**Background**

Survey crews now often work alone. The instrument stands over a mark while the surveyor walks with a prism and a radio controller. They need a robotic total station on a tripod: a motorised instrument that aims its own telescope, follows the prism, and measures two angles and a distance. It comes with its levelling base and a carrying case. We expect 2,500 sets a year.

**Goals**

- Both axes turn without end at 45°/s, with 0.35 N m running and 0.5 N m peak. A hand may swing them at any time without harm.
- Angles to 5 seconds of arc; distance to a prism at 3,000 m; following to 800 m; focus from 2 m to infinity.
- Sight line at any height from 1.4 to 1.7 m.
- The levelling base takes out 5° of tilt in any direction.
- Six hours on one 7.4 V pack at a mean of 5 W.

**Constraints**

- Outdoor use, IP54, −20 to 50 °C.
- The whole set, with case and tripod, weighs at most 14.4 kg.
- The tripod closes to 1.2 m. The case fits a vehicle locker of 550 × 380 × 280 mm and takes the instrument on its levelling base.
- The handle carries 60 N. A satellite receiver of 14 N may ride on top in its place.
- The tripod screw is 5/8-11 UNC. Outside supply is 12 V with serial data, connected while the instrument turns. Data cards are CompactFlash, 43 × 36 mm.
- Works cost of a set: below €5,000, tooling included.
- We are an instrument maker with machining, grinding, optical and assembly shops. Our suppliers cover forgings, plastics, pressings, woodwork, composites, castings, rubber, circuit boards, extrusions, plating and optics.

---

**What the axes must hold still**

Five seconds of arc is 24 µrad, or 0.7 µm at a radius of 30 mm. So the gears may move the instrument but must not measure it. Each axis gets a glass circle with two read heads opposite each other, whose mean cancels the circle's eccentricity.

For the pan axis I compare ball bearings with a plain lapped spindle. Balls roll at about half the shaft's speed, so the axis does not return to the same place after one turn. A lapped pair repeats. I take a 17 mm spindle with 0.003 mm of play in a sleeve 74 mm long: 0.003/74 is 8 seconds at worst, and a liquid tilt sensor reads the rest while the instrument stands still. A thrust ball ring carries the weight. Spindle and sleeve are the same case-hardened steel. An aluminium sleeve would close by 17 × 11e-6 × 40 = 0.007 mm between 20 and −20 °C, and seize.

The tilt axis carries only the telescope, so two thin 25 × 37 × 7 mm precision bearings do. A spacer locates one and a 50 N wave spring loads the other.

**Moving it on five watts**

Wind at 10 m/s puts about 60 Pa × 0.08 m² × 20 mm = 0.1 N m on the housing. A direct-drive motor would draw current all day to resist that, and it costs more. A worm holds for nothing: its lead angle is 3.6°, below a friction angle of about 6°.

The wheel has 120 teeth of module 0.5, and a 51:17 spur pair drives the worm, so the ratio is 360. At 45°/s, or 7.5 rpm, the motor runs at 2,700 rpm of its 8,000. With about 35% efficiency, 0.35 N m needs 0.35/(360 × 0.35) = 2.8 mN m; the 17 mm motor gives 4.

A fixed worm with 0.05 mm of backlash at 30 mm would let the aim wander by nearly 6 minutes. So the worm's bracket swings on a pivot, and a plunger presses the worm in with about 5 N. At 0.35 N m the teeth part with 0.35/0.030 × tan 20° = 4.2 N, and the worm's thrust adds a moment about the pivot. In one direction of turning the worm can therefore back off at this torque. A pin stops it after about 0.2 mm, out of 1 mm of working tooth depth. Fine aiming happens at low torque, where the spring wins.

For the hand, each wheel is clamped by a 150 N spring between friction faces: 2 × 0.15 × 150 × 18 mm gives 0.81 N m dry. If grease lowers the friction from 0.15 to 0.1, as in the worm, 0.54 N m is left, still above the peak of 0.5. A 90 N spring would then slip at 0.32 N m, too little even for running. Drive, clutch and circle are the same on both axes, which serves the cost.

**A fork that lets the telescope go right over**

The telescope is 70 mm wide in a 73 mm gap. Its furthest corner swings at 93.5 mm, so I keep the level on the saddle 95 mm below the axis. Milled from solid, the fork would start as a block of 130 × 128 × 252 mm, or 11 kg. At 2,500 a year I die-cast it in A380 with 3 mm walls and bore the seats of both bearing housings in line. The trunnions are separate and go in from outside through 46 mm bores, since a one-piece axle could not enter closed bores.

Covers, panel and handle are moulded in ASA, which stands sunlight. Drafts and rounded inside corners suit the moulds. There is one panel, on one side: the surveyor mostly works from the controller, and a second display would cost money and mass.

**One objective for eye, laser and camera**

A separate receiving lens would widen the telescope and look past near targets. I send the eye's view, the distance laser and the aiming light through one 40 mm objective; only the search fan and the guide lights have windows of their own. The laser goes out by a 6 mm mirror bar behind the lens. A splitter cube returns the echo and turns the aiming light to a camera. The bar's spider covers (8.6² + 1.6 × 31)/1,257, about 10% of the aperture, and the receiver's mirror behind it somewhat more, which I accept. Emitters, receiver and camera sit on two 3 mm plates and are aimed in the play of their screws. For focus, a threaded sleeve moves a lapped brass slide 14 mm.

**Legs, base and case**

For a 1.7 m sight line a one-piece leg would be 1.5 m long, so the legs slide. Ten degrees of sun on a 1.29 m aluminium leg moves it 0.30 mm; ash moves about 0.06 mm. I choose ash: two 24 mm rails a leg with a sliding batten between. Ash shrinks as it dries, so screwed jaws wedge the rails in their sockets and can be taken up. The M8 wing screw, at 2 N m, presses with about 1.2 kN.

Three footscrews stand on a 60 mm radius with 5 mm of travel each way. In the worst direction that is 10 mm over 104 mm, or 5.5°. A sprung ring draws the instrument's foot onto three pads with 180 N. At friction 0.2 and 35.5 mm that holds 1.3 N m, over the 0.81 N m of a dry clutch.

With its antenna on, the instrument would need a case 562 mm long, so the antenna screws off. Both case halves come from one mould.

**Water and wires**

A lip seal of 94 mm diameter at 0.02 N/mm would drag with 0.28 N m, most of the drive. Instead, a rib on the foot runs free in a greased groove. The side covers and the panel close on foam squeezed from 1.2 to 0.8 mm. Slip rings on both axes let them turn without end. The pan ring brings up 12 V and data, and its flat tail lies in a slot in the sleeve. Looms run down the uprights to keyed plugs on the main board. The card socket rides on a sealed door.

**Order of assembly**

The telescope is built on the bench, with its top left open. The spindle, with sleeve, clutch and circle, goes into the frame from below, followed by read heads, drive and foot. Then the telescope is held in the fork and the trunnions pushed in. The tilt slip ring's plug passes through a trunnion before the top closes. Boards, covers, panel and handle follow. For service, a side cover comes off with four screws and opens a whole upright.

**Check against the brief**

- Speed, endless turning: met. 45°/s takes 2,700 of the motor's 8,000 rpm, and both axes have slip rings.
- Running torque: met by these sums. 0.35 N m takes 2.8 of the motor's 4 mN m, and the clutch holds 0.54 N m even when greased.
- Peak 0.5 N m and hand swing: to be tested. The clutch holds 2 × 0.1 × 150 × 18 mm = 0.54 N m even when greased, but 0.5/(360 × 0.35) = 4.0 mN m is all that the motor gives, so there is no reserve. The slip torque and the motor's short peak must still be measured. Dry, the clutch slips at 0.81 N m, which the worm's teeth must stand in the hand test.
- Angles, distance and following: to be tested. Tilt is not corrected while the instrument moves.
- Focus from 2 m: to be tested. I estimate that 12.6 of the 14 mm reach 1.7 m.
- Sight line: met, 1.27 to 1.89 m with the legs 18° from plumb, where 1.4 to 1.7 m is asked.
- Levelling: met, 5.5° in the worst direction against 5°.
- Six hours: met at room temperature with a new pack, 7.4 × 4.4/5 = 6.5 h. Missed in the cold: six hours take 92% of the charge, and lithium-ion cells give less at −20 °C. The pack needs cells of more capacity, chosen by their discharge curve at −20 °C and then tested.
- IP54 and −20 to 50 °C: to be tested, the open labyrinth above all.
- Mass: missed. I estimate 16.4 kg, of which the case with its foam is about 3.5. The legs' rails and battens, about 3.7 kg in ash, must give way to one carbon-fibre tube sliding in another on each leg, at most 1.4 kg in all. That makes 16.4 − 3.7 + 1.4 = 14.1 kg, still to be weighed. Whether such thin walls bear the clamps, and at what price, has to be worked out.
- Closed tripod: met, 1,050 mm of leg and 24 mm of head make 1.07 m, under 1.2 m.
- Case: met, about 480 × 332 × 248 mm over rim, feet and handle, in a locker of 550 × 380 × 280 mm. The instrument on its base, 439 mm long without the antenna, lies in pockets 441 mm long.
- Handle: to be tested, at its thumb-screw joint above all. At the grip 60 N bends the hollow bar to only about 2 MPa, and the lock then holds just the base, 8 N against 180.
- Receiver: missed so far. Two lugs of 7.6 × 16 mm take 14 N easily, but the adapter is still to be designed, and the radio comes off with the handle. The adapter must carry a radio and antenna on the handle's contacts.
- Tripod screw, 12 V with data, card: met. Screw and base are threaded 5/8-11 UNC. The supply socket sits on the foot, which stands still, and the pan slip ring takes its 12 V and data up to the turning part. The card slot is 43 mm wide for a card of 42.8 mm.
- Cost: not costed. Suppliers' prices, our own hours and the tooling's share must be added up against the €5,000 before release. The shared drives, single panel, shared case mould and bought motors serve it.

**Two kilos too many**

The model that follows does not yet have the new legs, the stronger pack or the adapter. The legs and the pack hold up its release; the adapter holds up only sets with a receiver.

design.py (build123d, millimetres) builds the pieces and their assembly, and ends with product, the parts list, where each made piece names the folder of its shop programs. Its other words: bodies: what moves as one, the first standing still; joins: how the copies of a body hold; joints: a tree, each at 0 in the pose drawn; stops: copies that meet at the end of a range; couples: gears, screws, belts and cables; followers: pushed along until they touch; cables: drawn only; order: each copy with the way it comes from, and how far; show: about six seconds of the product at work; beside: lies by the product; pushed: stays until it is moved on; limbs: a latch, tab or flap that bends as part of its piece; carries: the load of its use; yearly: how many are made in a year; spec: the ratings, loads, sizes and flows of such a product; drives: what moves each axis; tools: tool points with their payload. Part 1 of 5:

FILE: design.py
"""Robotic total station with radio handle, on its tribrach and wooden tripod, and its case."""

from functools import cache
from math import copysign, cos, hypot, pi, radians, sin, sqrt, tan
from typing import NamedTuple

from build123d import *


# Tripod. Head pieces count z from the head's top; leg pieces from the hinge, with -y outward.
LEG_TURNS, BLOCK_TURNS = (0, 120, 240), (90, 210, 330)
LEG_LENGTH, LEG_LEAN, LEG_FOLD, LEG_SPREAD = 1290, 18, 20, 76
HINGE_R, HINGE_DROP, HINGE_PIN_D, HINGE_PIN_L, HINGE_SPLIT = 55, 24, 12, 74, 0.3
PLATE_D, PLATE_T, PLATE_HOLE, ARM_SEAT = 156, 9, 58, -12.5
HEAD_D, HEAD_OPENING, HEAD_WALL, CAP_BOTTOM = 152, 79, 3.5, -36.7
CAP_BOSS_W, HINGE_SPRING_H = 15, 3  # each cap is pressed on its pins with 1 kN by disc springs under a shoulder screw
NECK_W, NECK_T, PLATE_SCREW_R, CAP_SCREW_R, ARM_PIVOT_R, ARM_T = 54, 22, 65, 50, 33.5, 4.76
SOCKET_W, SOCKET_T, SOCKET_TOP, SOCKET_BOTTOM, SOCKET_SCREW = 107, 32, -24, -94, -66
STRAP_W, STRAP_GAP, LOOP_WALL, LOOP_H = 30, 5, 3, 14  # the loop for a carrying strap
RAIL_D, RAIL_X, RAIL_TOP, RAIL_BOTTOM, RAIL_TAPER_FROM, RAIL_TAPER = 24, 38, -29, -868, -520, 7
# Two screws draw a pair of jaws in between the rails and wedge them into their seats; they are taken up as the ash dries
JAW_Z, JAW_L, JAW_Y, JAW_FLANK_Y, JAW_SCREW_PITCH, SOCKET_ROOM = -65, 50, (2, 10), 7.4, 26, (61, 25)
BAND_H, BAND_WALL, BAND_SCREWS, BAND_BOSS, BAND_DRAFT = 40, 5.5, (-836, -852), 26, 1.15
PAD_W, PAD_T, PAD_HOOK, WOOD_PLAY = 24, 3, 2, 1.2  # the clamp's pad, and room for ash to swell
SLIDER_W, SLIDER_T, SLIDER_TOP, SLIDER_BOTTOM, SLIDER_TAPER_FROM, SLIDER_END_W = 60, 24, -338, -1210, -1000, 44
STOP_W, STOP_T, STOP_L, STOP_SCREW, GUIDE_L, GUIDE_SCREW, SLIDER_SCREW_X = 82, 4, 75, -392, 38, -360, 10
SHOE_TOP, SHOE_BOTTOM, SHOE_TIP, SHOE_SCREW, TREAD = -1165, -1260, 10, -1180, 54
POINT_TIP_D = 1.5
HEAD_HEIGHT = HINGE_DROP + LEG_LENGTH * cos(radians(LEG_LEAN)) + POINT_TIP_D / 2 * sin(radians(LEG_LEAN))
TRIPOD_THREAD, TRIPOD_PITCH = 15.875, 25.4 / 11  # 5/8-11 UNC, the surveying tripod screw

# Tribrach and foot: z from the instrument's seat.
TRIBRACH_H, TRIBRACH_TURN, BASE_TOP, DISH_BOTTOM, DISH_T, DISH_D, DISH_RIM, LOBE_TOP = 50, 30, -38, -16, 4, 80, 8, 4
FOOTSCREW_R, FOOTSCREW_TURNS, FOOTSCREW_PITCH, FOOTSCREW_TRAVEL, FOOTSCREW_KNOB_Z = 60, (60, 180, 300), 0.75, 5, -35.2
SPRING_SCREW_R, SPRING_PLATE_T, STUD_R, KEEPER_SCREW_R, KEEPER_T, BETWEEN_TURNS = 35, 0.76, 30, 16.5, 1.52, (0, 120, 240)
SPRING_SLOT, SPRING_LIFT = (14, 9.7), 0.7  # the spring plate bears on a footscrew's foot only with the sides of a slot, so that the foot rocks under it
LOCK_T, LOCK_TURN, LOCK_SWING, LOCK_SPARE, LOCK_KNOB_R = 2.66, 120, 14.4, 5, 49.8
REST_D, REST_R, REST_H, REST_TURN = 5, 35.5, 0.3, 17  # the foot stands on a pad beside each stud
# The lock ring floats under a spring. Its cams climb the studs' cones and lift it off its keeper, and so the spring draws the foot onto its pads with 180 N
LOCK_FLOAT, LOCK_LIFT, LOCK_SPRING, CAM_R, STUD_HEAD_D, STUD_NECK_D, STUD_SLOPE, STUD_END = 0.5, 0.4, (40.2, 46.6), (24.2, 26.1, 26.5), 10.4, 6, 30, -13
ECCENTRIC_D, ECCENTRIC_R, ECCENTRIC_Z, THROW, PAST_CENTRE, LOCK_PIN_D, TANG = 14, 42, -6, 5, 8.5, 2.5, (10, 3)
FORK_TURN, FORK_R, FORK_W, FORK_SLOT, FORK_DROP = LOCK_TURN - LOCK_SWING / 2, 39.8, 15.5, 3.5, 11
LEVEL_D, LEVEL_H, SADDLE_LEVEL_H, LEVEL_R, LEVEL_TURN = 20, 7, 6, 58, 83
LEVEL_SCREW_R, LEVEL_SCREW_TURNS, LEVEL_CUSHION = 7.2, (30, 150, 270), 1.25  # a level is set by three screws against an O-ring
FOOT_WEB, FOOT_TOP, FOOT_SCREW_R = 6, 16.3, 18.5
LABYRINTH_D, LABYRINTH_W, LABYRINTH_DEEP, LABYRINTH_GAP = 94.4, 3.2, 1.6, 0.7  # a rib of the foot runs free in a greased groove under the frame
FOOT_CAP_D, FOOT_CAP_BORE, FOOT_CAP_Z, PLUMMET_WINDOW = 24.8, 22, (-6.5, -4.6, 3.5), (10, 1)  # a cap with a window shuts the pan axis below
OUTLET_Z, OUTLET_R, OUTLET_DIP, DISH_NOTCH = 7, 50, 25, 30  # the socket looks down, so that its plug passes under the panel

# Alidade: z from the seat, the panel toward +y.
TILT_Z, BODY_BOTTOM, BODY_TOP, SADDLE_Z, CEILING_Z = 196, 18, 250, 98.6, 92
FRAME_X, GAP_X, POCKET_X, SEAT_X, DRIVE_SEAT_X, FLOOR_PAD_Z = 65, 36.5, 40.5, 46, 50, 25
UPRIGHT_Y, UPRIGHT_TOP_Y, UPRIGHT_KNEE, DRUM_D, FRAME_WALL, FLOOR_HOLE = 37, 27, 125, 88, 3, 88
WEDGE_TOP, WEDGE_LEAN, WEDGE_SCREW_X, WEDGE_SCREW_UP = 97, 19, 50, (9, 73)
WEDGE_Y = UPRIGHT_Y + (WEDGE_TOP - BODY_BOTTOM) * tan(radians(WEDGE_LEAN))
LUG_X, LUG_Z, LUG_HALF = 61, 264, 8  # the handle's lugs
STOCK, CEILING_RIDGE = 0.4, 0.6  # on the cast faces that are milled
GASKET_T, GASKET_GAP, GASKET_W, COVER_LIP = 1.2, 0.8, 3.1, 1  # foam, squeezed by a third where a lip or pad seats
COVER_X, COVER_WALL, CROWN_X, CROWN_Z, CROWN_R, CROWN_ACROSS, DRUM_X = FRAME_X + GASKET_GAP, 2.6, 100.5, 135, 515, 230, 86
COVER_SCREWS = [(0, 243.5, 83), (0, 21.5, 83), (-30.5, 124, 93), (30.5, 124, 93)]  # y, z, x under the head
COVER_COUNTERBORE, COVER_BOSS = 6.5, 10.2  # DIN 974 for M3, at the seat
INSIDE_R, RIB_R = 1.1, 0.5  # the mouldings' inside corners and the roots of their ribs
DOOR_W, DOOR_FLOOR, DOOR_LEDGE, DOOR_STEP, LATCH_SEAT, LATCH_GLAND = 50, 88, 92.2, 1.55, 96, 0.8
BATTERY_DOOR, CARD_DOOR = (90, 92, 127, 4), (146, 51.8, 176, 0.7)  # middle, height, latch, corner
CARD_HINGE_X, CARD_HINGE_Z, CARD_OPEN, CARD_LATCH_L, CARD_WELL = 96.6, 124, 93, 14, (46.2, 42.4, 0.8, (0, 146.4))
BATTERY, BATTERY_Z, BATTERY_X, BATTERY_KEY = (38, 39, 71), 85, 50, (8, 2)  # a rib lets the battery in one way only
GUIDE_Y, GUIDE_Z, GUIDE_END, GUIDE_PLAY = (19.9, 21.9), (52, 104), 64, 0.1  # the door's two side plates run in the well like a drawer, and keep its free end shut
TILT_KNOB, PAN_KNOB, COLLAR_WALL = (-22, 153, 100.2), (22.5, 31.5, 97), 2.2  # y, z, x of the collar, on each cover
MAIN_BOARD, MAIN_BOARD_X, MAIN_BOARD_Z, BOARD_T = (50, 96), 67, 98, 1.6  # on the frame, its plugs toward the card side cover
MAIN_BOARD_SCREWS = [(y, z) for z in (-34, 42) for y in (-20.5, 20.5)]
MAIN_PLUGS = {"card": (-6, 42), "tilt head 1": (7, 42), "tilt slip ring": (-15.8, 34), "tilt sensor": (0, 34), "tilt head 2": (17, 34), "panel": (-15.5, 26), "radio": (18, 26),
              "plummet": (-19, 18), "tilt knob": (19, 9), "pan head 1": (-18, 9), "tilt motor": (17, 0), "pan motor": (-17, 0), "battery": (17, -14), "pan slip ring": (-14.4, -42.5),
              "pan head 2": (1, -43), "pan knob": (11, -43)}
READER_Z, READER_SLOT_Z, HEAD_PAD_R = 139.8, 130, 35
# The tilt sensor hangs on a sprung pivot. While it is read, an eccentric above the main board rolls it into range, by up to 21 minutes, and two screws
# there clamp it; the rest of its zero is found by calibration in both faces
SENSOR_Z, SENSOR_T, SENSOR_PIVOT_Z, SENSOR_BAR_Z, SENSOR_SCREW_Y, SENSOR_PAD_D, ADJUSTER_D, ADJUSTER_THROW = 126, 3.2, 102, 150.2, 19, 7.5, 5, 0.3
HANDLE_TOP, HANDLE_FOOT_X, HANDLE_TOP_X, HANDLE_TOP_Y, HANDLE_WALL = 388, 87, 66, 13, 2.2
HANDLE_BAR, HANDLE_GRIP, HANDLE_KNOB_Y, ANTENNA_X, ANTENNA_TOP = (306, 338), 370, 22, 57, 470
HANDLE_MOUTH, HANDLE_LIP, SHUT_OFF = (46.8, 83.8), 2.6, 3.5  # a lip in each open foot leans the edges along which the mould shuts
ANTENNA_KEY, ANTENNA_RIB = (7.6, 18), (2.2, 12)  # the antenna socket's flat body lies against a rib of each shell
HANDLE_SCREWS, RADIO_Z, RADIO_SCREW_X, HANDLE_LAP, CONTACT_BLOCK = [(-56, 322), (56, 322), (0, 379)], 322, 31, 1.5, 7

# Panel: u to the user's right, v up the slope, from the middle of its face.
PANEL_W, PANEL_H, PANEL_HALF_T, PANEL_WALL, PANEL_LEAN, PANEL_AT = 160, 110, 8, 2, 26, (0, 77.4, 57.4)
PANEL_SCREWS = [(-74, 49), (31.5, 49), (74, 49), (-74, -49), (19, -49), (74, -49)]
SCREEN_AT, SCREEN, KEY_BOARD_Z = (-20, 8.5), (82, 66), -6
TAPE, TAPE_W, TAPE_T, TAPE_SEAT = (SCREEN[0] + 7.2, SCREEN[1] + 5.2), 2.2, 0.8, 0.6  # foam tape seals the display to the front, and gives as that grows with heat
BLANK_W, BLANK_H, BLANK_T = 129, 81, 6
KEY_ROWS, SOFT_KEYS, SOFT_KEY_V = [41.5 - 11.2 * k for k in range(6)], [-59 + 14.2 * k for k in range(6)], -41.5
KEYS = ([(33.5, v, 12, 6) for v in KEY_ROWS] + [(u, v, 8.5, 5.6) for u in (49, 60, 71) for v in KEY_ROWS[:4]]
        + [(u, v, 13.5, 6) for u in (52.5, 68) for v in KEY_ROWS[4:]] + [(u, SOFT_KEY_V, 12, 6) for u in SOFT_KEYS]
        + [(26, SOFT_KEY_V, 11, 6), (70.5, -31.5, 6, 15)])
ON_KEY, STOP_KEY, KEY_WEB, KEY_WEB_T = (68, KEY_ROWS[5]), (68, KEY_ROWS[4]), 1.3, 0.5
ARROWS = [(59, -34, 0), (48, -26, 90), (37, -34, 180), (48, -42, 270)]

# A drive counts z from the middle of its wheel, with the worm at +x. Its bracket swings on a plate, and a spring plunger presses the worm into
# the wheel with 5 N, so that both flanks bear and no backlash is left
MODULE, WHEEL_TEETH, GEAR_TEETH, PINION_TEETH, WORM_PITCH_D, BACKLASH = 0.5, 120, 51, 17, 8, 0.05
WORM_X = (MODULE * WHEEL_TEETH + WORM_PITCH_D - BACKLASH / tan(radians(20))) / 2
MOTOR_X = WORM_X + MODULE * (GEAR_TEETH + PINION_TEETH) / 2
WORM_LEAD, WORM_L, WHEEL_HELIX, WHEEL_W, GEAR_Y, GEAR_W = pi * MODULE, 10, 3.6, 6, 23, 4
CHEEK_Y, CHEEK_T, DRIVE_PLATE_Z, DRIVE_PLATE_T, BRACKET_T, BRACKET_X, EAR_X, EAR_Y = 17, 4, -18, 4.76, 4.2, (27, 63), 52, 30
BRACKET_Z, SWING_PIVOT, SWING_STOP, STOP_PIN_D, PLUNGER_Z = DRIVE_PLATE_Z + DRIVE_PLATE_T, (31, 10), (39, -11), 4, -6.8
SWING_SHOULDER, WORM_SPRING_H, WORM_CLIP = 6, 3, (2.3, 0.6)  # soft springs keep the bracket on its PTFE-coated plate and preload the worm's bearings
DRIVE_EARS, DRIVE_TAPS, MESH_HOLE, MESH_COUNTERBORE, MOTOR_SCREW_R = [(59.5, -26), (59.5, 26)], [(57, -9), (57, 9)], 3.8, (6.5, 3.1), 5
SHAFT_D, HUB_SEAT, CLUTCH_PLATE_T, WAVE_H, SET_SCREW_Z = 24, 8, 1.52, 1.9, -5.5
PAN_WHEEL_Z, TILT_WHEEL_X = FLOOR_PAD_Z - DRIVE_PLATE_Z, DRIVE_SEAT_X - DRIVE_PLATE_Z
# A circle's stack counts z from the face that carries its read heads.
SLIP_RING_Z, CIRCLE_HUB_Z, CIRCLE_Z, CIRCLE_D, HEAD_SCREWS, PEG_R = 14, 24, 30, 66, [(37.5, -7.5), (37.5, 7.5)], 26.5
HEAD_PRISM, HEAD_PRISM_Z = (25, 39.5, 6, 4), CIRCLE_Z + 3  # from, to, width, height: it leads a head's light round the circle's rim, and goes in after the circle
SPINDLE_D, SPINDLE_FLANGE_Z, SPINDLE_SCREW, SLEEVE_TOP, SLEEVE_BOTTOM = 17, 87, 15, 78, 4
LAPPED = 0.003  # play of the pan spindle and of the focus slide, each lapped to its own bore
TRUNNION_X, TRUNNION_SCREW_R, TRUNNION_TURNS, BEARING_X, HOUSING_D, HOUSING_TURNS = 34, 17.5, (90, 210, 330), 43, 46, (60, 180, 300)

# Telescope: from the crossing of the axes, the objective toward -y.
SCOPE_X, SCOPE_FRONT, SCOPE_REAR, SCOPE_Z, SCOPE_TOP, COVER_GAP, LIP_Z = 35, -64, 52, 31, 72, 1.2, 37
SCOPE_MID, SCOPE_L, RIM_Z = (SCOPE_FRONT + SCOPE_REAR) / 2, SCOPE_REAR - SCOPE_FRONT, SCOPE_Z + COVER_GAP
SCOPE_SCREWS = [(x, SCOPE_MID + y) for x in (-30.5, 30.5) for y in (-53.5, 53.5)]
CELL_SEAT, CELL_D, CELL_SCREW_Y, OBJECTIVE_Y, BULKHEAD_Y, SLEEVE_D, TUBE_END = -63.3, 48, -60.3, -62, 20, 31, 67
FOCUS_Y, FOCUS_TRAVEL, FOCUS_PITCH, SPLITTER, SEAL_Y = 34, 7, 1.5, 20, 50  # 12.6 of the travel focus from infinity to 1.7 m
SPLITTER_Y = BULKHEAD_Y - 7 - SPLITTER / 2
SEARCH_WINDOWS, GUIDE_WINDOWS, WINDOW_Y = [(-18, 54, 15), (18, 54, 15)], [(14, 55, 20)], -61.75  # x, z, d on each cover
# The laser goes out from below through a diverging lens, the coupling mirror and the objective, which makes it parallel again. The echo comes back
# from the splitter's front face, and the receiver mirror turns it up to the receiver. A shutter sends the laser there directly, for reference
EMITTER_Y, COUPLER_W, MIRROR_T, DIVERGER_Z, SHUTTER_Z, LOOM_HOLE, SIGHT_Y = -36.4, 6, 1, -24.5, -30.5, (19, -29), 26
RECEIVER_Y = EMITTER_Y + MIRROR_T * sqrt(2)
# The aiming laser's cone joins that path in a cube above the diverging lens. It starts 41 inside the objective's focus, and so leaves 32 mrad wide, over
# the camera's field of 26. A grey wedge before the receiver levels the echo
COMBINER_Z, NOSE_D, NOSE_SEAT, NOSE_FLAT, AIMING_NOSE_Z, RECEIVER_NOSE_Z, GREY_WEDGE_Z = DIVERGER_Z + 2, 9.9, 1.5, 4, -16, 22, 16.5
# A pin keys the objective's cell to the body, a spider on two dowels keys the mirror's bar to the cell, and the splitter lies in a nest of three pins
CELL_END, CELL_KEY_D, CELL_KEY_DEEP, SPIDER_T, SPIDER_VANE, SPIDER_PIN_D, SPIDER_PIN_R, NEST_PIN_D = -56.5, 2.5, 1.5, 0.91, 1.6, 2, 21.8, 3
NEST_PINS = [(-7, -(SPLITTER + NEST_PIN_D) / 2), (7, -(SPLITTER + NEST_PIN_D) / 2), ((SPLITTER + NEST_PIN_D) / 2, 6)]
# Each shield is a bench, screwed to the body; a module is aimed on it in the play of its two screws
SHIELD_T, SHIELD_SCREWS, MODULE_FOOT = 3.04, [(x, y) for y, half in ((-44, 27), (BULKHEAD_Y - 3, 24)) for x in (-half, half)], 3.2
SHIELD_Z, RANGE_Y = SCOPE_Z + SHIELD_T, (EMITTER_Y + RECEIVER_Y) / 2
RANGE_SCREWS, CAMERA_SCREWS = [RANGE_Y - 10, RANGE_Y + 10], [SPLITTER_Y - 12, SPLITTER_Y + 12]
RANGE_BOARD, RANGE_BOARD_Y, RANGE_BOARD_Z, STANDOFFS = (54, 64), 9, SCOPE_Z + 16, [(-22, -13), (22, -13), (-22, 36), (22, 36)]
RANGE_PLUGS = {"slip ring": (-10, -27.5), "emitter": (2, -28), "shutter": (11, -28), "receiver": (-20.5, -4), "search unit": (-20.5, -12), "guide light": (21.5, -12), "camera": (19.5, -4),
               "grey wedge": (-21.5, 4), "aiming emitter": (21.5, 4)}

# Case: z from the seam, y up. It takes the instrument on its tribrach, with the handle on and the antenna screwed off.
CASE_W, CASE_H, CASE_HALF, CASE_WALL, CASE_RIM, CASE_DRAFT, CASE_AT, CASE_TURN = 468, 280, 124, 3.2, 6, 3, (-64, -1050), -5
CASE_EDGE, CASE_RIM_T, CASE_END_RIB = CASE_H / 2 + CASE_RIM, 4, 60
CASE_HINGE_X, CASE_HINGE_Y, CASE_LATCH_X, CASE_GRIP_X, CASE_GRIP_Z = 150, -CASE_EDGE - 6, 118, 68, 22
CASE_STAND, CASE_OPEN = CASE_EDGE + 10.5, 189.4  # laid on its back, the case opens flat and its lid rests on the ground
CASE_LATCH_W, CASE_LATCH_T, CASE_LATCH_AT, CASE_LATCH_OPEN, CASE_RIB_W = 44, 1.5, (CASE_EDGE - 2.5, 13), 175.5, 3.4  # the latch's hinge and barb
HOOK_ROOT, HOOK_BEND = (0, 3.5, -12), 11  # the latch's arm bows about its middle as the barb passes
# Two ribs run round the inside of each half and carry the handle's wall. These, and a rib under each latch, end in lugs that reach into the other half,
# beside its ribs, so that both rims move as one and the latches stay on
CASE_BRACE_X, CASE_BRACE_PASS, CASE_BRACE_W, CASE_BRACE_DEEP, CASE_LUG, CASE_LUG_PLAY = 45, 2, (2, 3.8), (7, 14, 16), 8, 0.2  # width at floor, corner; depth at seam, corner, floor
CASE_LUG_BACK, CASE_FLOOR = CASE_H / 2 - CASE_WALL - CASE_BRACE_DEEP[0], CASE_HALF - CASE_WALL
CRADLE_TOP, CRADLE_SQUEEZE, CRADLE_GROOVE = 1.5, 0.6, 11.4
# The cradle's pockets: from and to on the instrument's height, half its width, depth
CRADLE_POCKETS = [(-TRIBRACH_H - 1, 12, 78, 78), (-2, 114, 82, 104), (14, 254, 102, 38), (12, 172, 118, 42), (150, 242, 88, 45), (120, 272, 38, 84), (246, HANDLE_TOP + 2, 88, 29)]
CRADLE_RELIEFS = [(-34, 114, 98, 56), (134, 268, 54, 62), (288, 360, 10, 46)]  # in its back: from and to, how far from the middle they begin, their floor

EX, EY, EZ = Vector(1, 0, 0), Vector(0, 1, 0), Vector(0, 0, 1)
PITCH = {1.6: 0.35, 2: 0.4, 2.5: 0.45, 3: 0.5, 4: 0.7, 5: 0.8, 6: 1, 8: 1.25}


# Sketches and features

def polar(r, turn, *z):
    return (r * cos(radians(turn)), r * sin(radians(turn)), *z)


def outline(*corners):
    """A face through corners (u, v); a third number rounds the corner, or chamfers it if negative."""
    points, edges, ends = [Vector(*c[:2]) for c in corners], [], []
    for k, corner in enumerate(corners):
        at, size = points[k], corner[2] if len(corner) > 2 else 0
        back, on = (points[k - 1] - at).normalized(), (points[(k + 1) % len(points)] - at).normalized()
        half = radians(back.get_angle(on)) / 2
        reach = size / tan(half) if size > 0 else -size
        ends.append((at + back * reach, at + on * reach, at + (back + on).normalized() * (size / sin(half) - size) if size > 0 else None))
    for k, (start, end, middle) in enumerate(ends):
        if middle is not None:
            edges.append(Edge.make_three_point_arc(start, middle, end))
        elif (end - start).length > 1e-6:
            edges.append(Edge.make_line(start, end))
        if ((following := ends[(k + 1) % len(ends)][0]) - end).length > 1e-6:
            edges.append(Edge.make_line(end, following))
    return upward(Face(Wire(edges)))


def upward(face):
    return face if face.normal_at().Z > 0 else Face(Wire([edge.reversed() for edge in reversed(face.outer_wire().order_edges())]))


def mirrored(*corners):
    """A face from the corners of its right half."""
    return outline(*corners, *[(-u, *rest) for u, *rest in reversed(corners) if u])


def oblong(w, h, r=0, at=(0, 0)):
    return outline(*[(at[0] + u * w / 2, at[1] + v * h / 2, r) for u, v in ((1, 1), (-1, 1), (-1, -1), (1, -1))])


def disc(d, at=(0, 0)):
    return Face(Wire.make_circle(d / 2, Plane(origin=(at[0], at[1], 0))))


def spun(sketch, turn):
    return sketch.rotate(Axis.Z, turn)


def prism(sketch, start, end, draft=0, along="z"):
    """The sketch, lying at start, drawn to end and leaning in by the draft. Its axes are x y, y z or x z."""
    plane, sign = {"z": (Plane.XY, 1), "x": (Plane.YZ, 1), "y": (Plane.XZ, -1)}[along]
    length, rim = abs(end - start), sketch.edges()
    if draft and len(rim) == 1:
        solid = Pos(rim[0].arc_center) * Solid.make_cone(rim[0].radius, rim[0].radius - length * tan(radians(draft)), length)
    else:
        solid = Solid.extrude_taper(sketch, EZ * length, draft) if draft else Solid.extrude(sketch, EZ * length)
    return plane.location * Pos(0, 0, sign * start) * (solid if sign * (end - start) > 0 else solid.mirror(Plane.XY))


def pad(sketch, start, end, draft=0, along="z"):
    add(prism(sketch, start, end, draft, along))


def pocket(sketch, start, end, draft=0, along="z"):
    add(prism(sketch, start, end, draft, along), mode=Mode.SUBTRACT)


def end_face(solid, way):
    """The largest face that looks that way."""
    return max((face for face in solid.faces() if face.normal_at().dot(way) > 0.9), key=lambda face: face.area)


def blunt(solid, way, r=INSIDE_R):
    """The solid with the edges of that end rounded."""
    return solid.fillet(r, end_face(solid, way).edges())


def revolved(*corners):
    """Corners (diameter, z) revolved about z."""
    return Solid.revolve(Plane.XZ.location * outline(*[(d / 2, *rest) for d, *rest in corners]), 360, Axis.Z)


def turned(*corners, at=Location(), mode=Mode.ADD):
    add(at * revolved(*corners), mode=mode)


def aimed(at, way):
    return Plane(origin=at, z_dir=way).location


def flutes(count, r, d, start, end):
    add([prism(disc(d, polar(r, 360 * (k + 0.5) / count)), start, end, 1) for k in range(count)], mode=Mode.SUBTRACT)


class Bore(NamedTuple):
    """A drilled hole, as deep as its full diameter goes."""
    at: tuple
    way: Vector
    d: float
    depth: float
    tap: float = 0
    tap_depth: float = 0
    sink: float = 0
    ream: bool = False
    pitch: float = 0


def tapped(at, way, size, depth, pitch=0):
    step = pitch or PITCH[size]
    return Bore(at, way, round(size - step, 2), depth + 2 * step, size, depth, pitch=pitch)


def drill(holes):
    cuts = []
    for h in holes:
        mouth = [(h.sink + 1, -0.5), (h.d, (h.sink - h.d) / 2)] if h.sink else [(h.tap or h.d, -0.5)]
        thread = [(h.tap, h.tap_depth), (h.d, h.tap_depth)] if h.tap else []
        cuts.append(aimed(h.at, h.way) * revolved((0, -0.5), *mouth, *thread, (h.d, h.depth + 0.3 * h.d * h.ream), (0, h.depth + 0.3 * h.d)))
    add(cuts, mode=Mode.SUBTRACT)


def core_pin(at, way, d, depth, draft=1.5):
    return aimed(at, way) * revolved((0, 0), (d, 0), (d - 2 * depth * tan(radians(draft)), depth), (0, depth))


def core(*pin):
    """A tapered hole, as a pin of the die or mould leaves it."""
    add(core_pin(*pin), mode=Mode.SUBTRACT)


def gear_outline(teeth, turn=0):
    """Involute teeth, the first at the angle turn."""
    pitch_r = MODULE * teeth / 2
    base, tip, root = pitch_r * cos(radians(20)), pitch_r + MODULE, pitch_r - 1.25 * MODULE

    def half_angle(r):
        roll = sqrt(max(r / base, 1) ** 2 - 1)
        unrolled = roll - radians(EX.get_angle(Vector(1, roll)))
        return ((pi * MODULE / 2 - BACKLASH) / (2 * pitch_r) + tan(radians(20)) - radians(20) - unrolled) * 180 / pi

    edges = []
    for k in range(teeth):
        middle = turn + 360 * k / teeth
        rise, fall = ([polar(r, middle + side * half_angle(r)) for r in (root, max(root, base), pitch_r, tip)] for side in (-1, 1))
        edges += [Edge.make_three_point_arc(*rise[1:]), Edge.make_line(rise[3], fall[3]), Edge.make_three_point_arc(*fall[:0:-1]),
                  Edge.make_line(fall[0], polar(root, middle + 360 / teeth - half_angle(root)))]
        edges += [Edge.make_line(*rise[:2]), Edge.make_line(*fall[1::-1])] if base > root else []
    return Wire(edges)


# Tripod

PLATE_HOLES = [Bore(polar(PLATE_SCREW_R, a, 0), -EZ, 5.5, PLATE_T + 1, sink=11.4) for a in BLOCK_TURNS] + [tapped((ARM_PIVOT_R, 0, ARM_SEAT), EZ, 4, 14)]


def make_head_plate():
    with BuildPart() as plate:
        turned((PLATE_HOLE, 0, -0.5), (PLATE_D, 0, -1), (PLATE_D, -PLATE_T, -0.5), (HEAD_OPENING - 3, -PLATE_T), (HEAD_OPENING - 3, ARM_SEAT, -0.5), (PLATE_HOLE, ARM_SEAT, -0.5))
        drill(PLATE_HOLES)
    return plate.part


def hinge_blocks(split, end, inset=0, notch_from=HINGE_R - NECK_T / 2 - 1):
    """The ring between the leg necks, from the split at the hinge pins to end; with an inset, the room in it."""
    with BuildPart() as blocks:
        pad(disc(HEAD_D - 2 * inset), split, end, 3 if inset else 1.5)
        pocket(outline(*[polar((HEAD_OPENING + 2 * inset) / sqrt(3), a, 3) for a in range(0, 360, 60)]), end, split, 3 if inset else 2)
        for a in LEG_TURNS:
            notch = oblong(NECK_W + 1.4 + 3.4 * inset, 60, 1, (0, -notch_from - 30 + 2 * inset))
            pocket(spun(notch, a), end, split, 3 if inset else 1.5)
    return blocks.part


def pin_seats():
    return [Rot(0, 0, a) * prism(disc(HINGE_PIN_D, (-HINGE_R, -HINGE_DROP)), -HINGE_PIN_L / 2 - 1, HINGE_PIN_L / 2 + 1, along="x") for a in LEG_TURNS]


HEAD_SPLIT, CAP_SPLIT = -HINGE_DROP + HINGE_SPLIT, -HINGE_DROP - HINGE_SPLIT
HEAD_HOLES = [tapped(polar(r, a, -PLATE_T), -EZ, size, 17) for a in BLOCK_TURNS for r, size in ((PLATE_SCREW_R, 5), (CAP_SCREW_R, 6))]


def head_casting():
    with BuildPart() as room:
        add(hinge_blocks(HEAD_SPLIT, -PLATE_T - HEAD_WALL, HEAD_WALL))
        for a in BLOCK_TURNS:
            pocket(spun(oblong(50, 9, 0, (58, 0)), a), -PLATE_T - HEAD_WALL, HEAD_SPLIT, 3)
            pocket(spun(oblong(24, CAP_BOSS_W - 1, 6, (CAP_SCREW_R - 5, 0)), a), -PLATE_T - HEAD_WALL, HEAD_SPLIT, 3)
    with BuildPart() as head:
        add(hinge_blocks(HEAD_SPLIT, -PLATE_T))
        add(room.part, mode=Mode.SUBTRACT)
        add(pin_seats(), mode=Mode.SUBTRACT)
        for h in HEAD_HOLES:
            core((*h.at[:2], HEAD_SPLIT), EZ, h.d - 0.3, -PLATE_T - HEAD_SPLIT, 2.5)
    return head.part


def make_tripod_head():
    with BuildPart() as head:
        add(head_casting())
        drill(HEAD_HOLES)
    return head.part


def make_hinge_cap():
    screw = polar(CAP_SCREW_R, BLOCK_TURNS[0])
    with BuildPart() as room:
        add(hinge_blocks(CAP_SPLIT, CAP_BOTTOM + HEAD_WALL, HEAD_WALL))
        pocket(oblong(CAP_BOSS_W + 1, 22, 7, (0, CAP_SCREW_R - 3)), CAP_BOTTOM + HEAD_WALL, CAP_SPLIT, 3)
    with BuildPart() as cap:
        add(hinge_blocks(CAP_SPLIT, CAP_BOTTOM, notch_from=22).solids().sort_by(Axis.Y)[-1])
        add(room.part, mode=Mode.SUBTRACT)
        add(pin_seats(), mode=Mode.SUBTRACT)
        core((*screw, CAP_SPLIT), -EZ, 9.5, CAP_SPLIT - CAP_BOTTOM, 2.5)
    return cap.part


def make_hinge_pin():
    with BuildPart() as pin:
        turned((0, -HINGE_PIN_L / 2), (HINGE_PIN_D, -HINGE_PIN_L / 2, -0.6), (HINGE_PIN_D, HINGE_PIN_L / 2, -0.6), (0, HINGE_PIN_L / 2))
    return pin.part


SOCKET_PIN_HOLE = Bore((-NECK_W / 2, 0, 0), EX, HINGE_PIN_D - 0.03, NECK_W + 1, ream=True)
SOCKET_HOLES = [Bore((x, SOCKET_T / 2 - 0.5, SOCKET_SCREW), -EY, 4.3, 5, sink=8.2) for x in (-RAIL_X, RAIL_X)]
JAW_SCREWS = [JAW_Z + side * JAW_SCREW_PITCH / 2 for side in (-1, 1)]
JAW_ACCESS = [Bore((0, SOCKET_T / 2, z), -EY, 7.6, 5) for z in JAW_SCREWS]  # the screws' heads stand in these holes and keep the jaws in the socket
RAIL_SEAT_D = RAIL_D + 0.2
RAIL_SEAT_X = RAIL_X - (RAIL_SEAT_D - RAIL_D) / 2  # each rail is wedged against the outer side of its seat


def strap_loop():
    def arch(grow):
        half, rise = STRAP_W / 2 + grow / 2, STRAP_GAP + grow
        return mirrored((half + rise + 2, 2 - SOCKET_T / 2), (half, -SOCKET_T / 2 - rise, 1.5 + grow))

    with BuildPart() as loop:
        pad(arch(LOOP_WALL), SOCKET_BOTTOM, SOCKET_BOTTOM + LOOP_H, 1.5)
        pocket(arch(0), SOCKET_BOTTOM + LOOP_H, SOCKET_BOTTOM, 1.5)
    return loop.part


def socket_casting():
    with BuildPart() as socket:
        pad(oblong(SOCKET_W, SOCKET_T, 8), SOCKET_BOTTOM, SOCKET_TOP, 0.75)
        fillet(socket.edges().group_by(Axis.Z)[-1], 3)
        with BuildPart(mode=Mode.PRIVATE) as neck:
            pad(oblong(NECK_W + 0.8, NECK_T + 6), SOCKET_TOP, NECK_T, 1)
            add(prism(mirrored((NECK_T / 2 + 1, SOCKET_TOP), (NECK_T / 2 - 0.5, NECK_T / 2, NECK_T / 2 - 0.5)), -40, 40, along="x"), mode=Mode.INTERSECT)
        add([neck.part, strap_loop()])
        pocket(oblong(*SOCKET_ROOM, 2), SOCKET_BOTTOM, RAIL_TOP - STOCK, 1.2)
        pocket(oblong(41, 16, 3), RAIL_TOP - STOCK, -9, 2)
        for side in (-1, 1):
            core((side * RAIL_SEAT_X, 0, SOCKET_BOTTOM), EZ, RAIL_D - 0.5, RAIL_TOP - SOCKET_BOTTOM - STOCK, 1.2)
            core((side * (NECK_W / 2 + 1), 0, 0), EX * -side, HINGE_PIN_D - 0.4, NECK_W / 2 + 1, 1.5)
    return socket.part


def make_leg_socket():
    with BuildPart() as socket:
        add(socket_casting())
        for x in (-RAIL_SEAT_X, RAIL_SEAT_X):
            pocket(disc(RAIL_SEAT_D, (x, 0)), SOCKET_BOTTOM, RAIL_TOP)
        drill([SOCKET_PIN_HOLE, *SOCKET_HOLES, *JAW_ACCESS])
    return socket.part


JAW_HOLES = [Bore((0, JAW_Y[1], z), -EY, 4.5, JAW_Y[1]) for z in JAW_SCREWS]
NUT_JAW_HOLES = [tapped((0, JAW_Y[1], z), -EY, 4, JAW_Y[1]) for z in JAW_SCREWS]


def jaw_section():
    inner, back = JAW_Y
    with BuildSketch() as section:
        add(mirrored((RAIL_X - 8, inner), (RAIL_X - 8, JAW_FLANK_Y), (RAIL_X - 13, JAW_FLANK_Y), (6, back)))
        add([disc(RAIL_D, (x, 0)) for x in (-RAIL_X, RAIL_X)], mode=Mode.SUBTRACT)
    return section.face()


def rail_jaw(holes):
    with BuildPart() as jaw:
        pad(jaw_section(), JAW_Z - JAW_L / 2, JAW_Z + JAW_L / 2)
        drill(holes)
    return jaw.part


def make_rail_jaw():
    return rail_jaw(JAW_HOLES)


def make_rail_nut_jaw():
    return rail_jaw(NUT_JAW_HOLES)


def rail_flat(z):
    return RAIL_D / 2 - RAIL_TAPER * (z - RAIL_TAPER_FROM) / (RAIL_BOTTOM - RAIL_TAPER_FROM)


RAIL_HOLES = [Bore((0, RAIL_D / 2, SOCKET_SCREW), -EY, 2.8, RAIL_D + 1), *[Bore((rail_flat(z), 0, z), -EX, 2.1, 13) for z in BAND_SCREWS]]


def make_rail():
    with BuildPart() as rail:
        pad(disc(RAIL_D), RAIL_BOTTOM, RAIL_TOP)
        low, high = RAIL_BOTTOM - 10, RAIL_TAPER_FROM + 10
        pocket(outline((rail_flat(low), low), (RAIL_D, low), (RAIL_D, high), (rail_flat(high), high)), -RAIL_D, RAIL_D, along="y")
        drill(RAIL_HOLES)
    return rail.part


SLIDER_HOLES = [Bore((x, side * SLIDER_T / 2, z), EY * -side, 2.8, 18) for side, z in ((1, STOP_SCREW), (-1, GUIDE_SCREW), (1, SHOE_SCREW)) for x in (-SLIDER_SCREW_X, SLIDER_SCREW_X)]
GROOVE_D = RAIL_D + WOOD_PLAY + 0.2


def slider_plan():
    return [(SLIDER_W / 2, SLIDER_TOP), (SLIDER_W / 2, SLIDER_TAPER_FROM), (SLIDER_END_W / 2, SLIDER_BOTTOM)]


def make_sliding_leg():
    with BuildPart() as leg:
        pad(mirrored(*slider_plan()), -SLIDER_T / 2, SLIDER_T / 2, along="y")
        for x in (-RAIL_X, RAIL_X):
            pocket(disc(GROOVE_D, (x, 0)), SLIDER_BOTTOM, SLIDER_TOP)
        drill(SLIDER_HOLES)
    return leg.part


def leg_cheek(length, screw_z):
    """One of the two plates on the slider's top that reach over both rails."""
    inner, top = SLIDER_T / 2, SLIDER_TOP + STOP_T
    with BuildPart() as cheek:
        pad(oblong(STOP_W, length + STOP_T, 3, (0, top - (length + STOP_T) / 2)), inner, inner + STOP_T, 1, "y")
        for side in (-1, 1):
            pocket(oblong(20, 200, 0, (side * (SLIDER_W / 2 + 10), SLIDER_TOP)), inner, inner + 0.25, along="y")
        pad(oblong(48, STOP_T - 1, 1, (0, SLIDER_TOP + (STOP_T - 1) / 2)), inner, 0.5, 0.6, "y")
        drill([Bore((x, inner + STOP_T, screw_z), -EY, 4.3, STOP_T, sink=8.2) for x in (-SLIDER_SCREW_X, SLIDER_SCREW_X)])
    return cheek.part


def make_leg_stop():
    with BuildPart() as stop:
        add(leg_cheek(STOP_L, STOP_SCREW))
        pocket(oblong(PAD_W + 4, 2 * PAD_HOOK + 2, 1, (0, SLIDER_TOP - STOP_L)), SLIDER_T / 2 + STOP_T, SLIDER_T / 2, 1, "y")
    return stop.part


def make_leg_guide():
    return leg_cheek(GUIDE_L, GUIDE_SCREW)


BAND_TOP, BAND_MID = RAIL_BOTTOM + BAND_H, RAIL_BOTTOM + BAND_H / 2
BAND_INNER = RAIL_X + rail_flat(BAND_TOP) + 0.05
BAND_HOLES = [tapped((0, BAND_BOSS, BAND_MID), -EY, 8, 12.5)] + [
    Bore((side * (BAND_INNER + BAND_WALL - (BAND_TOP - z) * tan(radians(BAND_DRAFT))), 0, z), EX * -side, 3.3, BAND_WALL + 0.4, sink=6.2) for side in (-1, 1) for z in BAND_SCREWS]


def band_casting():
    x, jaw = BAND_INNER, SLIDER_T / 2 + BAND_H * tan(radians(BAND_DRAFT)) + 0.1
    y, recess = jaw + WOOD_PLAY - 0.2, PAD_W / 2 + 1.1
    with BuildPart() as band:
        pad(mirrored((x + BAND_WALL, -jaw - BAND_WALL, 6), (x + BAND_WALL, y + BAND_WALL, 6), (18, y + 8, 4), (9, BAND_BOSS + 0.4, 4)), BAND_TOP, RAIL_BOTTOM, BAND_DRAFT)
        pocket(mirrored((x, -jaw, 2.5), (x, y, 2.5), (recess, y, 1), (recess, y + PAD_T - 0.2, 1.2)), BAND_TOP, RAIL_BOTTOM, BAND_DRAFT)
    return band.part


def make_clamp_band():
    with BuildPart() as band:
        add(band_casting())
        drill(BAND_HOLES)
    return band.part


def pad_section():
    """A C that hooks over the band above and below; the slider keeps it there."""
    face, reach, inside = SLIDER_T / 2, SLIDER_T / 2 + 9, BAND_H / 2 + 0.2
    half = [(face, inside + PAD_HOOK - 1), (face + 0.5, inside + PAD_HOOK), (reach, inside + PAD_HOOK), (reach, inside), (face + PAD_T, inside)]
    return half + [(y, -z) for y, z in reversed(half)]


def make_clamp_pad():
    with BuildPart() as plate:
        pad(outline(*pad_section()), -PAD_W / 2, PAD_W / 2, along="x")
    return plate.part


SHOE_FACE = SLIDER_T / 2 + 4
SHOE_HOLES = [tapped((0, 0, SHOE_BOTTOM), EZ, 8, SHOE_TIP + 3)] + [Bore((x, SHOE_FACE, SHOE_SCREW), -EY, 4.3, 4, sink=8.2) for x in (-SLIDER_SCREW_X, SLIDER_SCREW_X)]


def shoe_casting():
    w, t = SLIDER_END_W + 0.2, SLIDER_T + 0.2
    flare = (SLIDER_W - SLIDER_END_W) * (SHOE_TOP - SLIDER_BOTTOM) / (SLIDER_TAPER_FROM - SLIDER_BOTTOM)
    outside = [(w + flare + 7, t + 8.5, SHOE_TOP), (w + 6.8, t + 6.6, SLIDER_BOTTOM - 3.5), (18, 18, SHOE_BOTTOM)]
    with BuildPart() as shoe:
        loft([Pos(0, 0, z) * oblong(a, b, 4.5) for a, b, z in outside], ruled=True)
        pad(outline((-20, -SHOE_FACE + 2), (20, -SHOE_FACE + 2), (15, -TREAD, 6), (-15, -TREAD, 6)), SHOE_TOP, SHOE_TOP - 4, 3)
        loft([Pos(0, 0, z) * oblong(a, reach, 1, (0, -reach / 2)) for a, reach, z in ((6, TREAD - 3, SHOE_TOP - 3), (3, 8, SHOE_BOTTOM + 6))], ruled=True)
        loft([Pos(0, 0, z) * oblong(a, b, 0.3) for a, b, z in ((w + flare, t + 1.8, SHOE_TOP), (w, t, SLIDER_BOTTOM))], ruled=True, mode=Mode.SUBTRACT)
        loft([Pos(0, 0, z) * oblong(a, b, 2) for a, b, z in ((w - 3, t - 2, SLIDER_BOTTOM), (18, 14, SHOE_BOTTOM + SHOE_TIP))], ruled=True, mode=Mode.SUBTRACT)
        core((0, 0, SHOE_BOTTOM + SHOE_TIP), -EZ, 6.4, SHOE_TIP, 2.5)
    return shoe.part


def make_shoe():
    with BuildPart() as shoe:
        add(shoe_casting())
        drill(SHOE_HOLES)
    return shoe.part


POINT_HOLES = [Bore((7.5, 0, -4.2), -EX, 4, 16)]  # for a tommy bar


def make_point():
    length = LEG_LENGTH + SHOE_BOTTOM
    with BuildPart() as point:
        turned((0, -length), (POINT_TIP_D, -length), (15, -8), (15, 0, -0.4), (6.2, 0), (6.2, 2.5), (8, 2.5), (8, 13, -0.8), (0, 13))
        drill(POINT_HOLES)
    return point.part


def make_swing_arm():
    with BuildPart() as arm:
        pad(outline((41, -6, 4), (41, 6, 4), (16, 18, 14), (-16, 18, 14), (-36, 5, 3), (-36, -5, 3), (-16, -18, 14), (16, -18, 14)), 0, ARM_T)
        pocket(oblong(40, 16.4, 8.2), 0, ARM_T)
        pocket(disc(5.3, (ARM_PIVOT_R, 0)), 0, ARM_T)
    return arm.part


CLIP_Z = -2  # unscrewed, the centre screw drops under the plate's face and hangs by its clip


def make_centre_screw():
    seat = ARM_SEAT - ARM_T
    with BuildPart() as screw:  # hollow for the plummet's beam
        turned((8, 10), (TRIPOD_THREAD, 10, -1.5), (TRIPOD_THREAD, CLIP_Z + 1.35), (12, CLIP_Z + 1.35), (12, CLIP_Z), (TRIPOD_THREAD, CLIP_Z),
               (TRIPOD_THREAD, seat), (28, seat, -0.5), (28, -72, -1), (20, -72), (20, -24), (8, -24))
    return screw.part


# Tribrach

FOOTSCREWS = [polar(FOOTSCREW_R, a) for a in FOOTSCREW_TURNS]
BASE_HOLES = [Bore((0, 0, -TRIBRACH_H), EZ, 13.5, 22, TRIPOD_THREAD, 17, pitch=TRIPOD_PITCH)] + [tapped(polar(SPRING_SCREW_R, a, BASE_TOP), -EZ, 3, 7) for a in FOOTSCREW_TURNS]
FOOTSCREW_SEAT, FOOTSCREW_DRIFT = BASE_TOP - 3, 0.6  # a foot rocks and drifts along its radius as the dish tilts


def base_plan(inset=0):
    return outline(*[corner for a in FOOTSCREW_TURNS for corner in (polar(82 - 1.45 * inset, a, 18 - inset), polar(58 - 1.03 * inset, a + 60, 200 - inset))])


def base_casting():
    with BuildPart() as room:
        pad(base_plan(3.5), -TRIBRACH_H, BASE_TOP - 3.5, 3)
        pocket(disc(25), BASE_TOP - 3, -TRIBRACH_H, 3)
        for a in FOOTSCREW_TURNS:
            pocket(spun(oblong(70, 4, 0, (45, 0)), a), BASE_TOP - 3, -TRIBRACH_H, 3)
            pocket(spun(oblong(30, 34, 6, (FOOTSCREW_R + 6, 0)), a), BASE_TOP - 3, FOOTSCREW_SEAT - 3.5, 3)
            pocket(disc(8, polar(SPRING_SCREW_R, a)), BASE_TOP - 3, -TRIBRACH_H, 3)
    with BuildPart() as base:
        pad(base_plan(), -TRIBRACH_H, BASE_TOP, 3)
        fillet(base.edges().group_by(Axis.Z)[-1], 2)
        add(room.part, mode=Mode.SUBTRACT)
        core((0, 0, -TRIBRACH_H), EZ, 13, TRIBRACH_H + BASE_TOP, 3)
        for at in FOOTSCREWS:
            core((*at, BASE_TOP), -EZ, 11.4, BASE_TOP - FOOTSCREW_SEAT - STOCK, 3)
    return base.part


def make_tribrach_base():
    with BuildPart() as base:
        add(base_casting())
        for a in FOOTSCREW_TURNS:
            pocket(spun(oblong(12 + 2 * FOOTSCREW_DRIFT, 12, 6, (FOOTSCREW_R, 0)), a), BASE_TOP, FOOTSCREW_SEAT)
        drill(BASE_HOLES)
    return base.part


def make_spring_plate():
    with BuildPart() as plate:
        pad(outline(*[polar(FOOTSCREW_R + 14, a, 7) for a in FOOTSCREW_TURNS]), 0, SPRING_PLATE_T)
        pocket(disc(30), 0, SPRING_PLATE_T)
        for at, a in zip(FOOTSCREWS, FOOTSCREW_TURNS):
            pad(disc(18, at), 0, SPRING_PLATE_T)
            pocket(spun(oblong(*SPRING_SLOT, SPRING_SLOT[1] / 2, (FOOTSCREW_R, 0)), a), 0, SPRING_PLATE_T)
            pocket(disc(3.4, polar(SPRING_SCREW_R, a)), 0, SPRING_PLATE_T)
    return plate.part


KNOB_TOP, LIMIT_Z, PLAY_Z = DISH_BOTTOM - 1.5 - FOOTSCREW_TRAVEL, -1, DISH_BOTTOM + 2.5
LIMIT_SHOULDER, FOOTSCREW_THREAD_TOP = LIMIT_Z + 1.5 + FOOTSCREW_TRAVEL, LIMIT_Z - 1.6 - FOOTSCREW_TRAVEL
# A footscrew's top runs in the reamed end of its nut, and a nylon-tipped screw takes the play out of its thread
FOOTSCREW_TOP, FOOTSCREW_GUIDE, FOOTSCREW_NECK, FOOTSCREW_RELIEF = LIMIT_SHOULDER + 2, 7.2, 5, (6.6, KNOB_TOP - 2.5)
NUT_TOP, NUT_THREAD_TOP = FOOTSCREW_TOP + FOOTSCREW_TRAVEL - 0.5, FOOTSCREW_THREAD_TOP + FOOTSCREW_TRAVEL + 1
FOOTSCREW_NUT_HOLES = [Bore((6, 0, z), -EX, 3.2, 4) for z in (LIMIT_Z, PLAY_Z)]

def make_footscrew():
    with BuildPart() as screw:  # the barrel foot stands proud of its seat, so that the spring plate presses on it with 37 N
        turned((0, FOOTSCREW_SEAT), (2, FOOTSCREW_SEAT), (11.94, FOOTSCREW_SEAT + 1.5), (11.94, FOOTSCREW_SEAT + 2.1), (11.6, BASE_TOP + SPRING_LIFT - 0.2),
               (9, BASE_TOP + SPRING_LIFT), (9, FOOTSCREW_RELIEF[1], -0.5), FOOTSCREW_RELIEF, (FOOTSCREW_RELIEF[0], KNOB_TOP), (8, KNOB_TOP), (8, FOOTSCREW_THREAD_TOP),
               (FOOTSCREW_NECK, FOOTSCREW_THREAD_TOP), (FOOTSCREW_NECK, LIMIT_SHOULDER), (FOOTSCREW_GUIDE - 0.02, LIMIT_SHOULDER), (FOOTSCREW_GUIDE - 0.02, FOOTSCREW_TOP, -0.3), (0, FOOTSCREW_TOP))
    return screw.part


FOOTSCREW_KNOB_D = 33.5
FOOTSCREW_KNOB_HOLES = [Bore((0, 0, KNOB_TOP), -EZ, 8.92, KNOB_TOP - FOOTSCREW_KNOB_Z + 1, ream=True)]


def footscrew_knob_moulding():
    with BuildPart() as knob:
        turned((8.6, FOOTSCREW_KNOB_Z), (13.4, FOOTSCREW_KNOB_Z), (14, KNOB_TOP - 2.4, INSIDE_R), (27, KNOB_TOP - 2.4, INSIDE_R), (27.6, FOOTSCREW_KNOB_Z),
               (FOOTSCREW_KNOB_D, FOOTSCREW_KNOB_Z), (FOOTSCREW_KNOB_D - 0.5, KNOB_TOP, 1.2), (8.2, KNOB_TOP))
        flutes(18, 17.9, 4.4, KNOB_TOP, FOOTSCREW_KNOB_Z)
    return knob.part


def make_footscrew_knob():
    with BuildPart() as knob:
        add(footscrew_knob_moulding())
        drill(FOOTSCREW_KNOB_HOLES)
    return knob.part


def make_footscrew_nut():
    with BuildPart() as nut:
        turned((8, DISH_BOTTOM - 1.5), (15, DISH_BOTTOM - 1.5, -0.3), (15, DISH_BOTTOM), (12.03, DISH_BOTTOM), (12.03, NUT_TOP, -0.5), (FOOTSCREW_GUIDE, NUT_TOP),
               (FOOTSCREW_GUIDE, NUT_THREAD_TOP), (8, NUT_THREAD_TOP))
        drill(FOOTSCREW_NUT_HOLES)
    return nut.part


LOCK_Z = -DISH_T - LOCK_FLOAT - LOCK_T
KEEPER_Z, LOCK_SPRING_SEAT = LOCK_Z - LOCK_LIFT, LOCK_Z + LOCK_T + WAVE_H
LEVEL_FLOOR = LOBE_TOP + 1 - LEVEL_H - LEVEL_CUSHION
LEVEL_SEAT, LEVEL_SCREWS = Rot(0, 0, LEVEL_TURN) * Pos(LEVEL_R, 0, LEVEL_FLOOR), [polar(LEVEL_SCREW_R, a) for a in LEVEL_SCREW_TURNS]
LEVEL_AT, LEVEL_WEB, ECCENTRIC_GROOVE = polar(LEVEL_R, LEVEL_TURN), 3, (12.6, 3.8, 5.8)
LIMIT_HOLES, PLAY_HOLES = ([tapped(polar(72, a, z), -Vector(polar(1, a)), 3, 8) for a in FOOTSCREW_TURNS] for z in (LIMIT_Z, PLAY_Z))
LEVEL_HOLES = [Bore(tuple((LEVEL_SEAT * Rot(0, 0, 180) * Pos(*at, -LEVEL_WEB)).position), EZ, 2.4, LEVEL_WEB + 1) for at in LEVEL_SCREWS]
ECCENTRIC_HOLES = [Bore(polar(LOCK_KNOB_R, LOCK_TURN, ECCENTRIC_Z), -Vector(polar(1, LOCK_TURN)), ECCENTRIC_D, LOCK_KNOB_R - ECCENTRIC_R + 0.3),
                   tapped(polar(ECCENTRIC_R + sum(ECCENTRIC_GROOVE[1:]) / 2, LOCK_TURN, DISH_BOTTOM), EZ, 3, 5)]
DISH_HOLES = ([Bore((*at, LOBE_TOP), -EZ, 12, LOBE_TOP - DISH_BOTTOM + 1, ream=True) for at in FOOTSCREWS]
              + [Bore(polar(STUD_R, a, 0), -EZ, 11.2, DISH_T + 1) for a in FOOTSCREW_TURNS]
              + [tapped(polar(KEEPER_SCREW_R, a, KEEPER_Z), EZ, 3, 10) for a in BETWEEN_TURNS]
              + LIMIT_HOLES + PLAY_HOLES + LEVEL_HOLES + ECCENTRIC_HOLES)


def dish_body(inset, top):
    with BuildPart() as body:
        draft = 2.5 if inset else 1.5
        pad(disc(95 - 2 * inset), DISH_BOTTOM, top if inset else DISH_RIM, draft)
        for a in FOOTSCREW_TURNS:
            lobe = outline((30, -26 + inset), (72 - inset, -8.5 + 0.7 * inset, 11 - inset), (72 - inset, 8.5 - 0.7 * inset, 11 - inset), (30, 26 - inset))
            pad(spun(lobe, a), DISH_BOTTOM, top, draft)
        lug = LEVEL_D / 2 + 3.5 - inset
        pad(spun(oblong(30 + 2 * lug, 2 * lug, lug, (LEVEL_R - 15, 0)), LEVEL_TURN), DISH_BOTTOM, top, draft)
    return body.part


def dish_casting():
    with BuildPart() as room:
        add(dish_body(3.2, -DISH_T))
        pad(disc(LOCK_SPRING[1] + 0.8), -DISH_T, LOCK_SPRING_SEAT, 3)
        pocket(disc(39.9), LOCK_SPRING_SEAT, KEEPER_Z, 3)
        for a in FOOTSCREW_TURNS:
            pocket(disc(19, polar(FOOTSCREW_R, a)), -DISH_T, DISH_BOTTOM, 3)
            pocket(spun(oblong(30, 27, 0, (FOOTSCREW_R + 10, 0)), a), -DISH_T, DISH_BOTTOM, 3)
        pocket(disc(LEVEL_D + 6, LEVEL_AT), -DISH_T, LEVEL_FLOOR - LEVEL_WEB, 3)
        pocket(spun(oblong(10, ECCENTRIC_D + 7, 1.5, (ECCENTRIC_R + 5.5, 0)), LOCK_TURN), -DISH_T, DISH_BOTTOM, 2)
    with BuildPart() as dish:
        add(dish_body(0, LOBE_TOP))
        pad(spun(oblong(8, ECCENTRIC_D + 7, 2, (LOCK_KNOB_R - 4.3, 0)), LOCK_TURN), DISH_BOTTOM, LOBE_TOP, 1.5)
        add(room.part, mode=Mode.SUBTRACT)
        core((0, 0, DISH_RIM), -EZ, DISH_D + 0.8, DISH_RIM + REST_H, 2.5)
        core((0, 0, 0), -EZ, 26.5, -KEEPER_Z, 3)
        pocket(oblong(20, DISH_NOTCH, 0, (45, 0)), DISH_RIM, -REST_H, 3)  # notch for the foot's socket
        for a in FOOTSCREW_TURNS:
            pad(disc(REST_D, polar(REST_R, a + REST_TURN)), -REST_H, 0, 10)
        core((*LEVEL_AT, LOBE_TOP), -EZ, LEVEL_D + 0.8, LOBE_TOP - LEVEL_FLOOR, 2.5)
        for at in FOOTSCREWS:
            core((*at, DISH_BOTTOM), EZ, 11.5, LOBE_TOP - DISH_BOTTOM, 2)
        for a in FOOTSCREW_TURNS:
            core(polar(STUD_R, a, 0), -EZ, 10.6, DISH_T, 3)
    return dish.part


# A slit on each flank of a lobe, but for the one behind the level: the saw's diameter, its width, the slit's top, and where the saw's middle ends
SLIT_D, SLIT_W, SLIT_Z = 40, 1.6, -10
SLITS = [Vector(65, 31 * side).rotate(Axis.Z, a) for a in FOOTSCREW_TURNS for side in (-1, 1) if abs(a + 25 * side - LEVEL_TURN) > 10]


def make_tribrach_dish():
    with BuildPart() as dish:
        add(dish_casting())
        for at in SLITS:
            pocket(disc(SLIT_D, tuple(at)), SLIT_Z, SLIT_Z - SLIT_W)
        drill(DISH_HOLES)
    return dish.part


def lock_slot():
    """Open, it lets a stud's head pass. Its inner edge is a cam that rides up the stud's cone, draws the foot down and locks itself."""
    free, tight, last = CAM_R
    outer = 2 * STUD_R - free
    opened = [polar(r, -LOCK_SWING) for r in (outer, free)]
    shut = [polar(r, LOCK_SPARE) for r in (last, outer)]
    return upward(Face(Wire([Edge.make_three_point_arc(opened[1], polar(tight, 0), shut[0]), Edge.make_tangent_arc(shut[0], polar(1, LOCK_SPARE + 90), shut[1]),
                             Edge.make_three_point_arc(shut[1], polar(outer, 0), opened[0]), Edge.make_tangent_arc(opened[0], polar(1, -LOCK_SWING - 90), opened[1])])))


FORK_BEND, FORK_ARM = FORK_R - 2 * LOCK_T, (FORK_W - FORK_SLOT) / 2
FORK_ARMS = [side * (FORK_SLOT + FORK_ARM) / 2 for side in (-1, 1)]


def lock_plate(arms=0):
    """The flat ring, with the arms of its fork so long beyond the start of their bend."""
    root = FORK_BEND - 1.5
    with BuildPart() as plate:
        pad(disc(80), 0, LOCK_T)
        pocket(disc(40.1), 0, LOCK_T)
        for a in FOOTSCREW_TURNS:
            pocket(spun(lock_slot(), a), 0, LOCK_T)
        pocket(spun(oblong(20, FORK_W + 2 * FORK_SLOT, 1.4, (root + 10, 0)), FORK_TURN), 0, LOCK_T)
        for y in FORK_ARMS:
            pad(spun(oblong(arms + 3, FORK_ARM, 0, (FORK_BEND + (arms - 3) / 2, y)), FORK_TURN), 0, LOCK_T)
    return plate.part


def make_lock_ring():
    arm = outline((FORK_BEND - 1, LOCK_T), (FORK_R, LOCK_T, 2 * LOCK_T), (FORK_R, -FORK_DROP), (FORK_R - LOCK_T, -FORK_DROP), (FORK_R - LOCK_T, 0, LOCK_T), (FORK_BEND - 1, 0))
    with BuildPart() as ring:
        add(lock_plate())
        add([Rot(0, 0, FORK_TURN) * prism(arm, y - FORK_ARM / 2, y + FORK_ARM / 2, along="y") for y in FORK_ARMS])
    return ring.part


ECCENTRIC_L, TANG_END, LOCK_PIN_AT = LOCK_KNOB_R - ECCENTRIC_R - 0.3, LOCK_KNOB_R - ECCENTRIC_R + 8, polar(THROW, 180 - PAST_CENTRE)
LOCK_PIN_HOLES = [Bore((*LOCK_PIN_AT, 0), EZ, LOCK_PIN_D - 0.02, 2.4, ream=True)]


def eccentric_blank():
    d, (floor, start, end) = ECCENTRIC_D - 0.06, ECCENTRIC_GROOVE
    with BuildPart() as blank:
        turned((0, 0), (d, 0, -0.3), (d, start), (floor, start), (floor, end), (d, end), (d, ECCENTRIC_L, -0.3), (TANG[0], ECCENTRIC_L), (TANG[0], TANG_END, -0.5), (0, TANG_END))
    return blank.part


def make_lock_eccentric():
    """Half a turn swings the ring. At each end its pin has passed centre and lies against the dish, so that the ring cannot turn it back."""
    with BuildPart() as eccentric:
        add(eccentric_blank())
        for side in (-1, 1):
            pocket(oblong(12, 6, 0, (0, side * (TANG[1] / 2 + 3))), ECCENTRIC_L, TANG_END)
        drill(LOCK_PIN_HOLES)
    return eccentric.part
